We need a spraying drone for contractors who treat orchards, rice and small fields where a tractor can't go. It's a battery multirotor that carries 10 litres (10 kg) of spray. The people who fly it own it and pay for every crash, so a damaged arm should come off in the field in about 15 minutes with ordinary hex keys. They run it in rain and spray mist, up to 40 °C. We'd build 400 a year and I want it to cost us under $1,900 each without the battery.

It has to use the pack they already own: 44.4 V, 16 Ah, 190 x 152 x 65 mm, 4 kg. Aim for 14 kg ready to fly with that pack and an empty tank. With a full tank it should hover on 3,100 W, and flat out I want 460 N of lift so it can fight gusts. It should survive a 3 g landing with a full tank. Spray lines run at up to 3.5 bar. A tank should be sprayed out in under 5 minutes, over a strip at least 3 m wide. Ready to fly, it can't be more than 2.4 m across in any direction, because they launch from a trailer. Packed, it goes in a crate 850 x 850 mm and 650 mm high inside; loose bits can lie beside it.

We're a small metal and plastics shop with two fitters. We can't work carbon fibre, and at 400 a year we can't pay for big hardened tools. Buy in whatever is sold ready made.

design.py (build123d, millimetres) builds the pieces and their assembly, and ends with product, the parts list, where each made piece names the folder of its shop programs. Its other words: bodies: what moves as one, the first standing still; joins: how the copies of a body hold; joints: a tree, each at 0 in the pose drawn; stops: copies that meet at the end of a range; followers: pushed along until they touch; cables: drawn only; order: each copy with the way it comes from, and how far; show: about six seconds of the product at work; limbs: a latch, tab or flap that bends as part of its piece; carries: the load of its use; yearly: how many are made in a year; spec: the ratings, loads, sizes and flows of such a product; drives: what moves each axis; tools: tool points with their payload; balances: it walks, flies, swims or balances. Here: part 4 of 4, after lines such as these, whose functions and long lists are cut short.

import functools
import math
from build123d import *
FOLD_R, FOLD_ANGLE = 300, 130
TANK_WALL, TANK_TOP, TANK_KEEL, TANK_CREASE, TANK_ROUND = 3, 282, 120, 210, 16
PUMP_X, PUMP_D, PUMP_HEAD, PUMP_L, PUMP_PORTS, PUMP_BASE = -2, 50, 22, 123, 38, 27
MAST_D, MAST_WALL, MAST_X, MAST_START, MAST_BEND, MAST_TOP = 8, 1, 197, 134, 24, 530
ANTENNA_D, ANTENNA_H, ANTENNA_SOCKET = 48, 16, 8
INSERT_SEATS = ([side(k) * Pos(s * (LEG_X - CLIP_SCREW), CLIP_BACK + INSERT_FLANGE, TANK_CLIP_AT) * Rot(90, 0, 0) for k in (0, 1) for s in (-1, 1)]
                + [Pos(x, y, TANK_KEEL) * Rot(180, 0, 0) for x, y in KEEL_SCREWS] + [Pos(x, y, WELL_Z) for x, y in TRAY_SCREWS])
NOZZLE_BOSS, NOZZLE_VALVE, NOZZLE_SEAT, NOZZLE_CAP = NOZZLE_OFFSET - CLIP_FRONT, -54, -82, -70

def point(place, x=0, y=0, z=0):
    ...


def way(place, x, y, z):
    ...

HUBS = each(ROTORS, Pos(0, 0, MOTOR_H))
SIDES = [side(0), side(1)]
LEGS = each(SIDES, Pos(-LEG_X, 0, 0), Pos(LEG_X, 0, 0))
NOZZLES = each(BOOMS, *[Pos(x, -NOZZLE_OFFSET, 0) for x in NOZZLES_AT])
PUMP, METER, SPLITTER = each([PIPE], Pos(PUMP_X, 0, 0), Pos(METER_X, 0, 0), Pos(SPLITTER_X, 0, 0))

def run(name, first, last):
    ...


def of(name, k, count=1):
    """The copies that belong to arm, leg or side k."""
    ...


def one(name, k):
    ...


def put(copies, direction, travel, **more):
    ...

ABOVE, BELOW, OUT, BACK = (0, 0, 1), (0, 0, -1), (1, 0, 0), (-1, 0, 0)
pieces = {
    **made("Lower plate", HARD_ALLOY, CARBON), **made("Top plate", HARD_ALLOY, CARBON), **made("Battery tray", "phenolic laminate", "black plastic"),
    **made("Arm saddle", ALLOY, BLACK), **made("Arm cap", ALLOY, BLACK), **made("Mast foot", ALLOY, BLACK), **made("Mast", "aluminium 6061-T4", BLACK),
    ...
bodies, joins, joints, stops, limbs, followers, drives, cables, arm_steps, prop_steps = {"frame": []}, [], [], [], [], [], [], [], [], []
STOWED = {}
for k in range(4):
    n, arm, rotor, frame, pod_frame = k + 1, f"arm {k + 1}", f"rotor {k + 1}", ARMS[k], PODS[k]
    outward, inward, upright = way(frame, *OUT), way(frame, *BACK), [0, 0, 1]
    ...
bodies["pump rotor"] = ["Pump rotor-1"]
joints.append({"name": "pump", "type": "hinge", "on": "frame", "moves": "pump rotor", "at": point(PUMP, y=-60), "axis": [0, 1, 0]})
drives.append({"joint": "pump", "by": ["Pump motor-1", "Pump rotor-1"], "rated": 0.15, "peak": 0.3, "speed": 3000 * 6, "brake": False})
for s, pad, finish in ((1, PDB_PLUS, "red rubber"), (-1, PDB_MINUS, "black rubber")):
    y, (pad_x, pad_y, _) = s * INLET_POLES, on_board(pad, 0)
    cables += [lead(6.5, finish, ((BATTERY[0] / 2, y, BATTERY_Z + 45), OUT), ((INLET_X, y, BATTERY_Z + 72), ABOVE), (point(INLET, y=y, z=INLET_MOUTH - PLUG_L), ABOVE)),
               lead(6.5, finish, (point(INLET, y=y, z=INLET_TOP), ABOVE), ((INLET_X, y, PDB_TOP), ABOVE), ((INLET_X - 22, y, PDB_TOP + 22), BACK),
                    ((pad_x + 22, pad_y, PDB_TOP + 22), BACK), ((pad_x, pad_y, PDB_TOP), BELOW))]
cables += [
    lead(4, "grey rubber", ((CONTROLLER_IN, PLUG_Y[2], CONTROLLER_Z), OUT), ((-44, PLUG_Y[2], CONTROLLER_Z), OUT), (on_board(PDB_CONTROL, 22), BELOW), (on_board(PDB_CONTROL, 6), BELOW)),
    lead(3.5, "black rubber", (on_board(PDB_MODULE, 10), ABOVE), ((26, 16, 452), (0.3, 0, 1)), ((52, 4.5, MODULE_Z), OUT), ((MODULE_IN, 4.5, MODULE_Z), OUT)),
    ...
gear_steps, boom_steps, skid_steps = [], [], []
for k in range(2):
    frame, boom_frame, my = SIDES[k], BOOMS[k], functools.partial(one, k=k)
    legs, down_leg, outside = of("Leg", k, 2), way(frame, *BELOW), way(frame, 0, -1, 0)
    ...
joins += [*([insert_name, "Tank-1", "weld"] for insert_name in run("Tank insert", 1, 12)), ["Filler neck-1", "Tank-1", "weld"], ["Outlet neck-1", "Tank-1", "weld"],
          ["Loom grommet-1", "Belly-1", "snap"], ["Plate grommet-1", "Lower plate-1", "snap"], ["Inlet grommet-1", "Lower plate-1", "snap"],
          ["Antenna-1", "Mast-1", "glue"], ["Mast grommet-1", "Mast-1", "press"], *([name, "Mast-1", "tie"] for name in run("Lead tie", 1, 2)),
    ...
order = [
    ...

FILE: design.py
    {"group": "deck", "steps": [{"put": ["Top plate-1"]}, put(run("Canopy post", 1, 4), ABOVE, 10), put(run("Post screw", 7, 10), BELOW, 15),
                                put(run("Foam pad", 1, 3), ABOVE, 10), put(["Flight controller-1", "Power module-1", "Receiver-1"], ABOVE, 10)]},
    put("@deck", ABOVE, 20), put(run("Deck screw", 1, 16) + run("Arm peg", 1, 4), ABOVE, 15),
    {"group": "belly", "steps": [{"put": ["Belly-1"]}, put("Loom grommet-1", BELOW, 10), put("Inlet seal-1", ABOVE, 60)]}, put("@belly", BELOW, 70),
    put(run("Sealing washer", 1, 4), BELOW, 15), put(run("Shell screw", 1, 4), BELOW, 15),
    *(step for k in range(4) for step in ({"group": f"socket {k + 1}", "steps": [{"put": [one("Leg socket", k)]}, put(one("Socket dowel", k), ABOVE, 10)]},
                                          {"put": [f"@socket {k + 1}"], "path": [[0, 0, -4], way(LEGS[k], 0, 0, -50)]})),
    put(run("Leg screw", 1, 4), ABOVE, 60),
    *gear_steps, *boom_steps, *skid_steps,
    {"group": "tank", "steps": [
        {"put": ["Tank-1"]}, put("Filler neck-1", ABOVE, 10), put("Outlet neck-1", BELOW, 10),
        *(put(one("Tank insert", k), way(seat, *ABOVE), 15) for k, seat in enumerate(INSERT_SEATS)),
        {"group": "tray", "steps": [{"put": ["Battery tray-1"]}, put("Battery mat-1", ABOVE, 10), {"put": run("Battery strap", 1, 2), "in_place": "tied"}]},
        put("@tray", ABOVE, 40), put(run("Tray screw", 1, 4), ABOVE, 15),
        put("Filler cap-1", ABOVE, 20), put("Outlet cap-1", BELOW, 25), put("Outlet elbow-1", BELOW, 15),
        {"group": "pump", "steps": [{"put": ["Pump bracket-1"]}, put(["Pump motor-1", "Pump head-1", "Pump rotor-1"], BELOW, 10), put("Pressure hose-1", OUT, 15),
                                    put("Pressure clamp-1", OUT, 30), put("Pressure clamp-2", OUT, 15), put("Flow meter-1", OUT, 45), put(run("Meter screw", 1, 2), ABOVE, 15),
                                    put(run("Bracket screw", 5, 8), ABOVE, 15), put("Splitter-1", OUT, 20)]},
        put("@pump", BELOW, 25), put(run("Bracket screw", 1, 4), BELOW, 15),
        {"group": "suction", "steps": [{"put": ["Suction hose-1"]}, put("Suction clamp-1", OUT, 15)]}, put("@suction", BACK, 20)]},
    put("@tank", BACK, 320), *(put(of("Clip screw", k, 2), way(SIDES[k], 0, -1, 0), 30) for k in range(2)),
    {"put": ["Near feed hose-1", "Far feed hose-1"], "in_place": "threaded"}, *prop_steps, put("Canopy-1", ABOVE, 130),
    put(run("Sealing washer", 5, 8), ABOVE, 25), put(run("Shell screw", 5, 8), ABOVE, 25),
    {"put": ["Battery-1"], "path": [[0, 0, 30], [300, 0, 0]]}, put("Battery plug-1", BELOW, 15)]


def spin(turns, pump_turns):
    return {**{f"rotor {n}": 360 * turns + STOWED[f"rotor {n}"] for n in range(1, 5)}, "pump": 360 * pump_turns}


THRUST, LANDING = 115, 465  # newtons: one rotor at full speed, and the full tank with battery and pump in a landing at 3 g
product = {
    "name": "Four-rotor crop sprayer, 10 litres",
    "yearly": 400,
    "pieces": pieces, "bodies": bodies, "joins": joins, "joints": joints, "stops": stops, "limbs": limbs, "followers": followers,
    "drives": drives, "cables": cables, "order": order,
    "tools": [{"on": "Tank-1", "at": [0, 0, TANK_CREASE], "payload_kg": 10}],
    "carries": [{"on": ["Tank-1"], "newtons": 100}],
    "balances": True,  # it flies
    "show": [{"move": spin(1, 0), "seconds": 1}, {"move": spin(9, 8), "seconds": 3, "steady": True},
             {"move": {joint: value for joint, value in STOWED.items() if "rotor" not in joint}, "seconds": 1},
             {"move": {f"fold {n}": FOLD_ANGLE for n in range(1, 5)}, "seconds": 1.5}],
    "spec": {"grams": 14000,
             "volts": 44.4, "watts": 3100, "size": [None, None, MAST_TOP + ANTENNA_H],
             "loads": [{"on": "Prop hub-1", "newtons": THRUST, "way": [0, 0, 1], "at": point(HUBS[0])}, {"in": "Boom hose-1", "bar": 3.5},
                       {"on": "Tank-1", "newtons": LANDING, "way": [0, 0, -1], "at": [0, 0, TANK_KEEL + TANK_WALL]}],
             "flows": [{"of": "water", "bar": 0, "in": [0, 0, TANK_CREASE], "out": point(PUMP, x=-PUMP_HEAD), "bore": 1},
                       *({"of": "water", "bar": 3.5, "in": point(PUMP, x=PUMP_HEAD), "out": point(nozzle, z=NOZZLE_SEAT - 4), "bore": 2.5} for nozzle in NOZZLES)]},
}
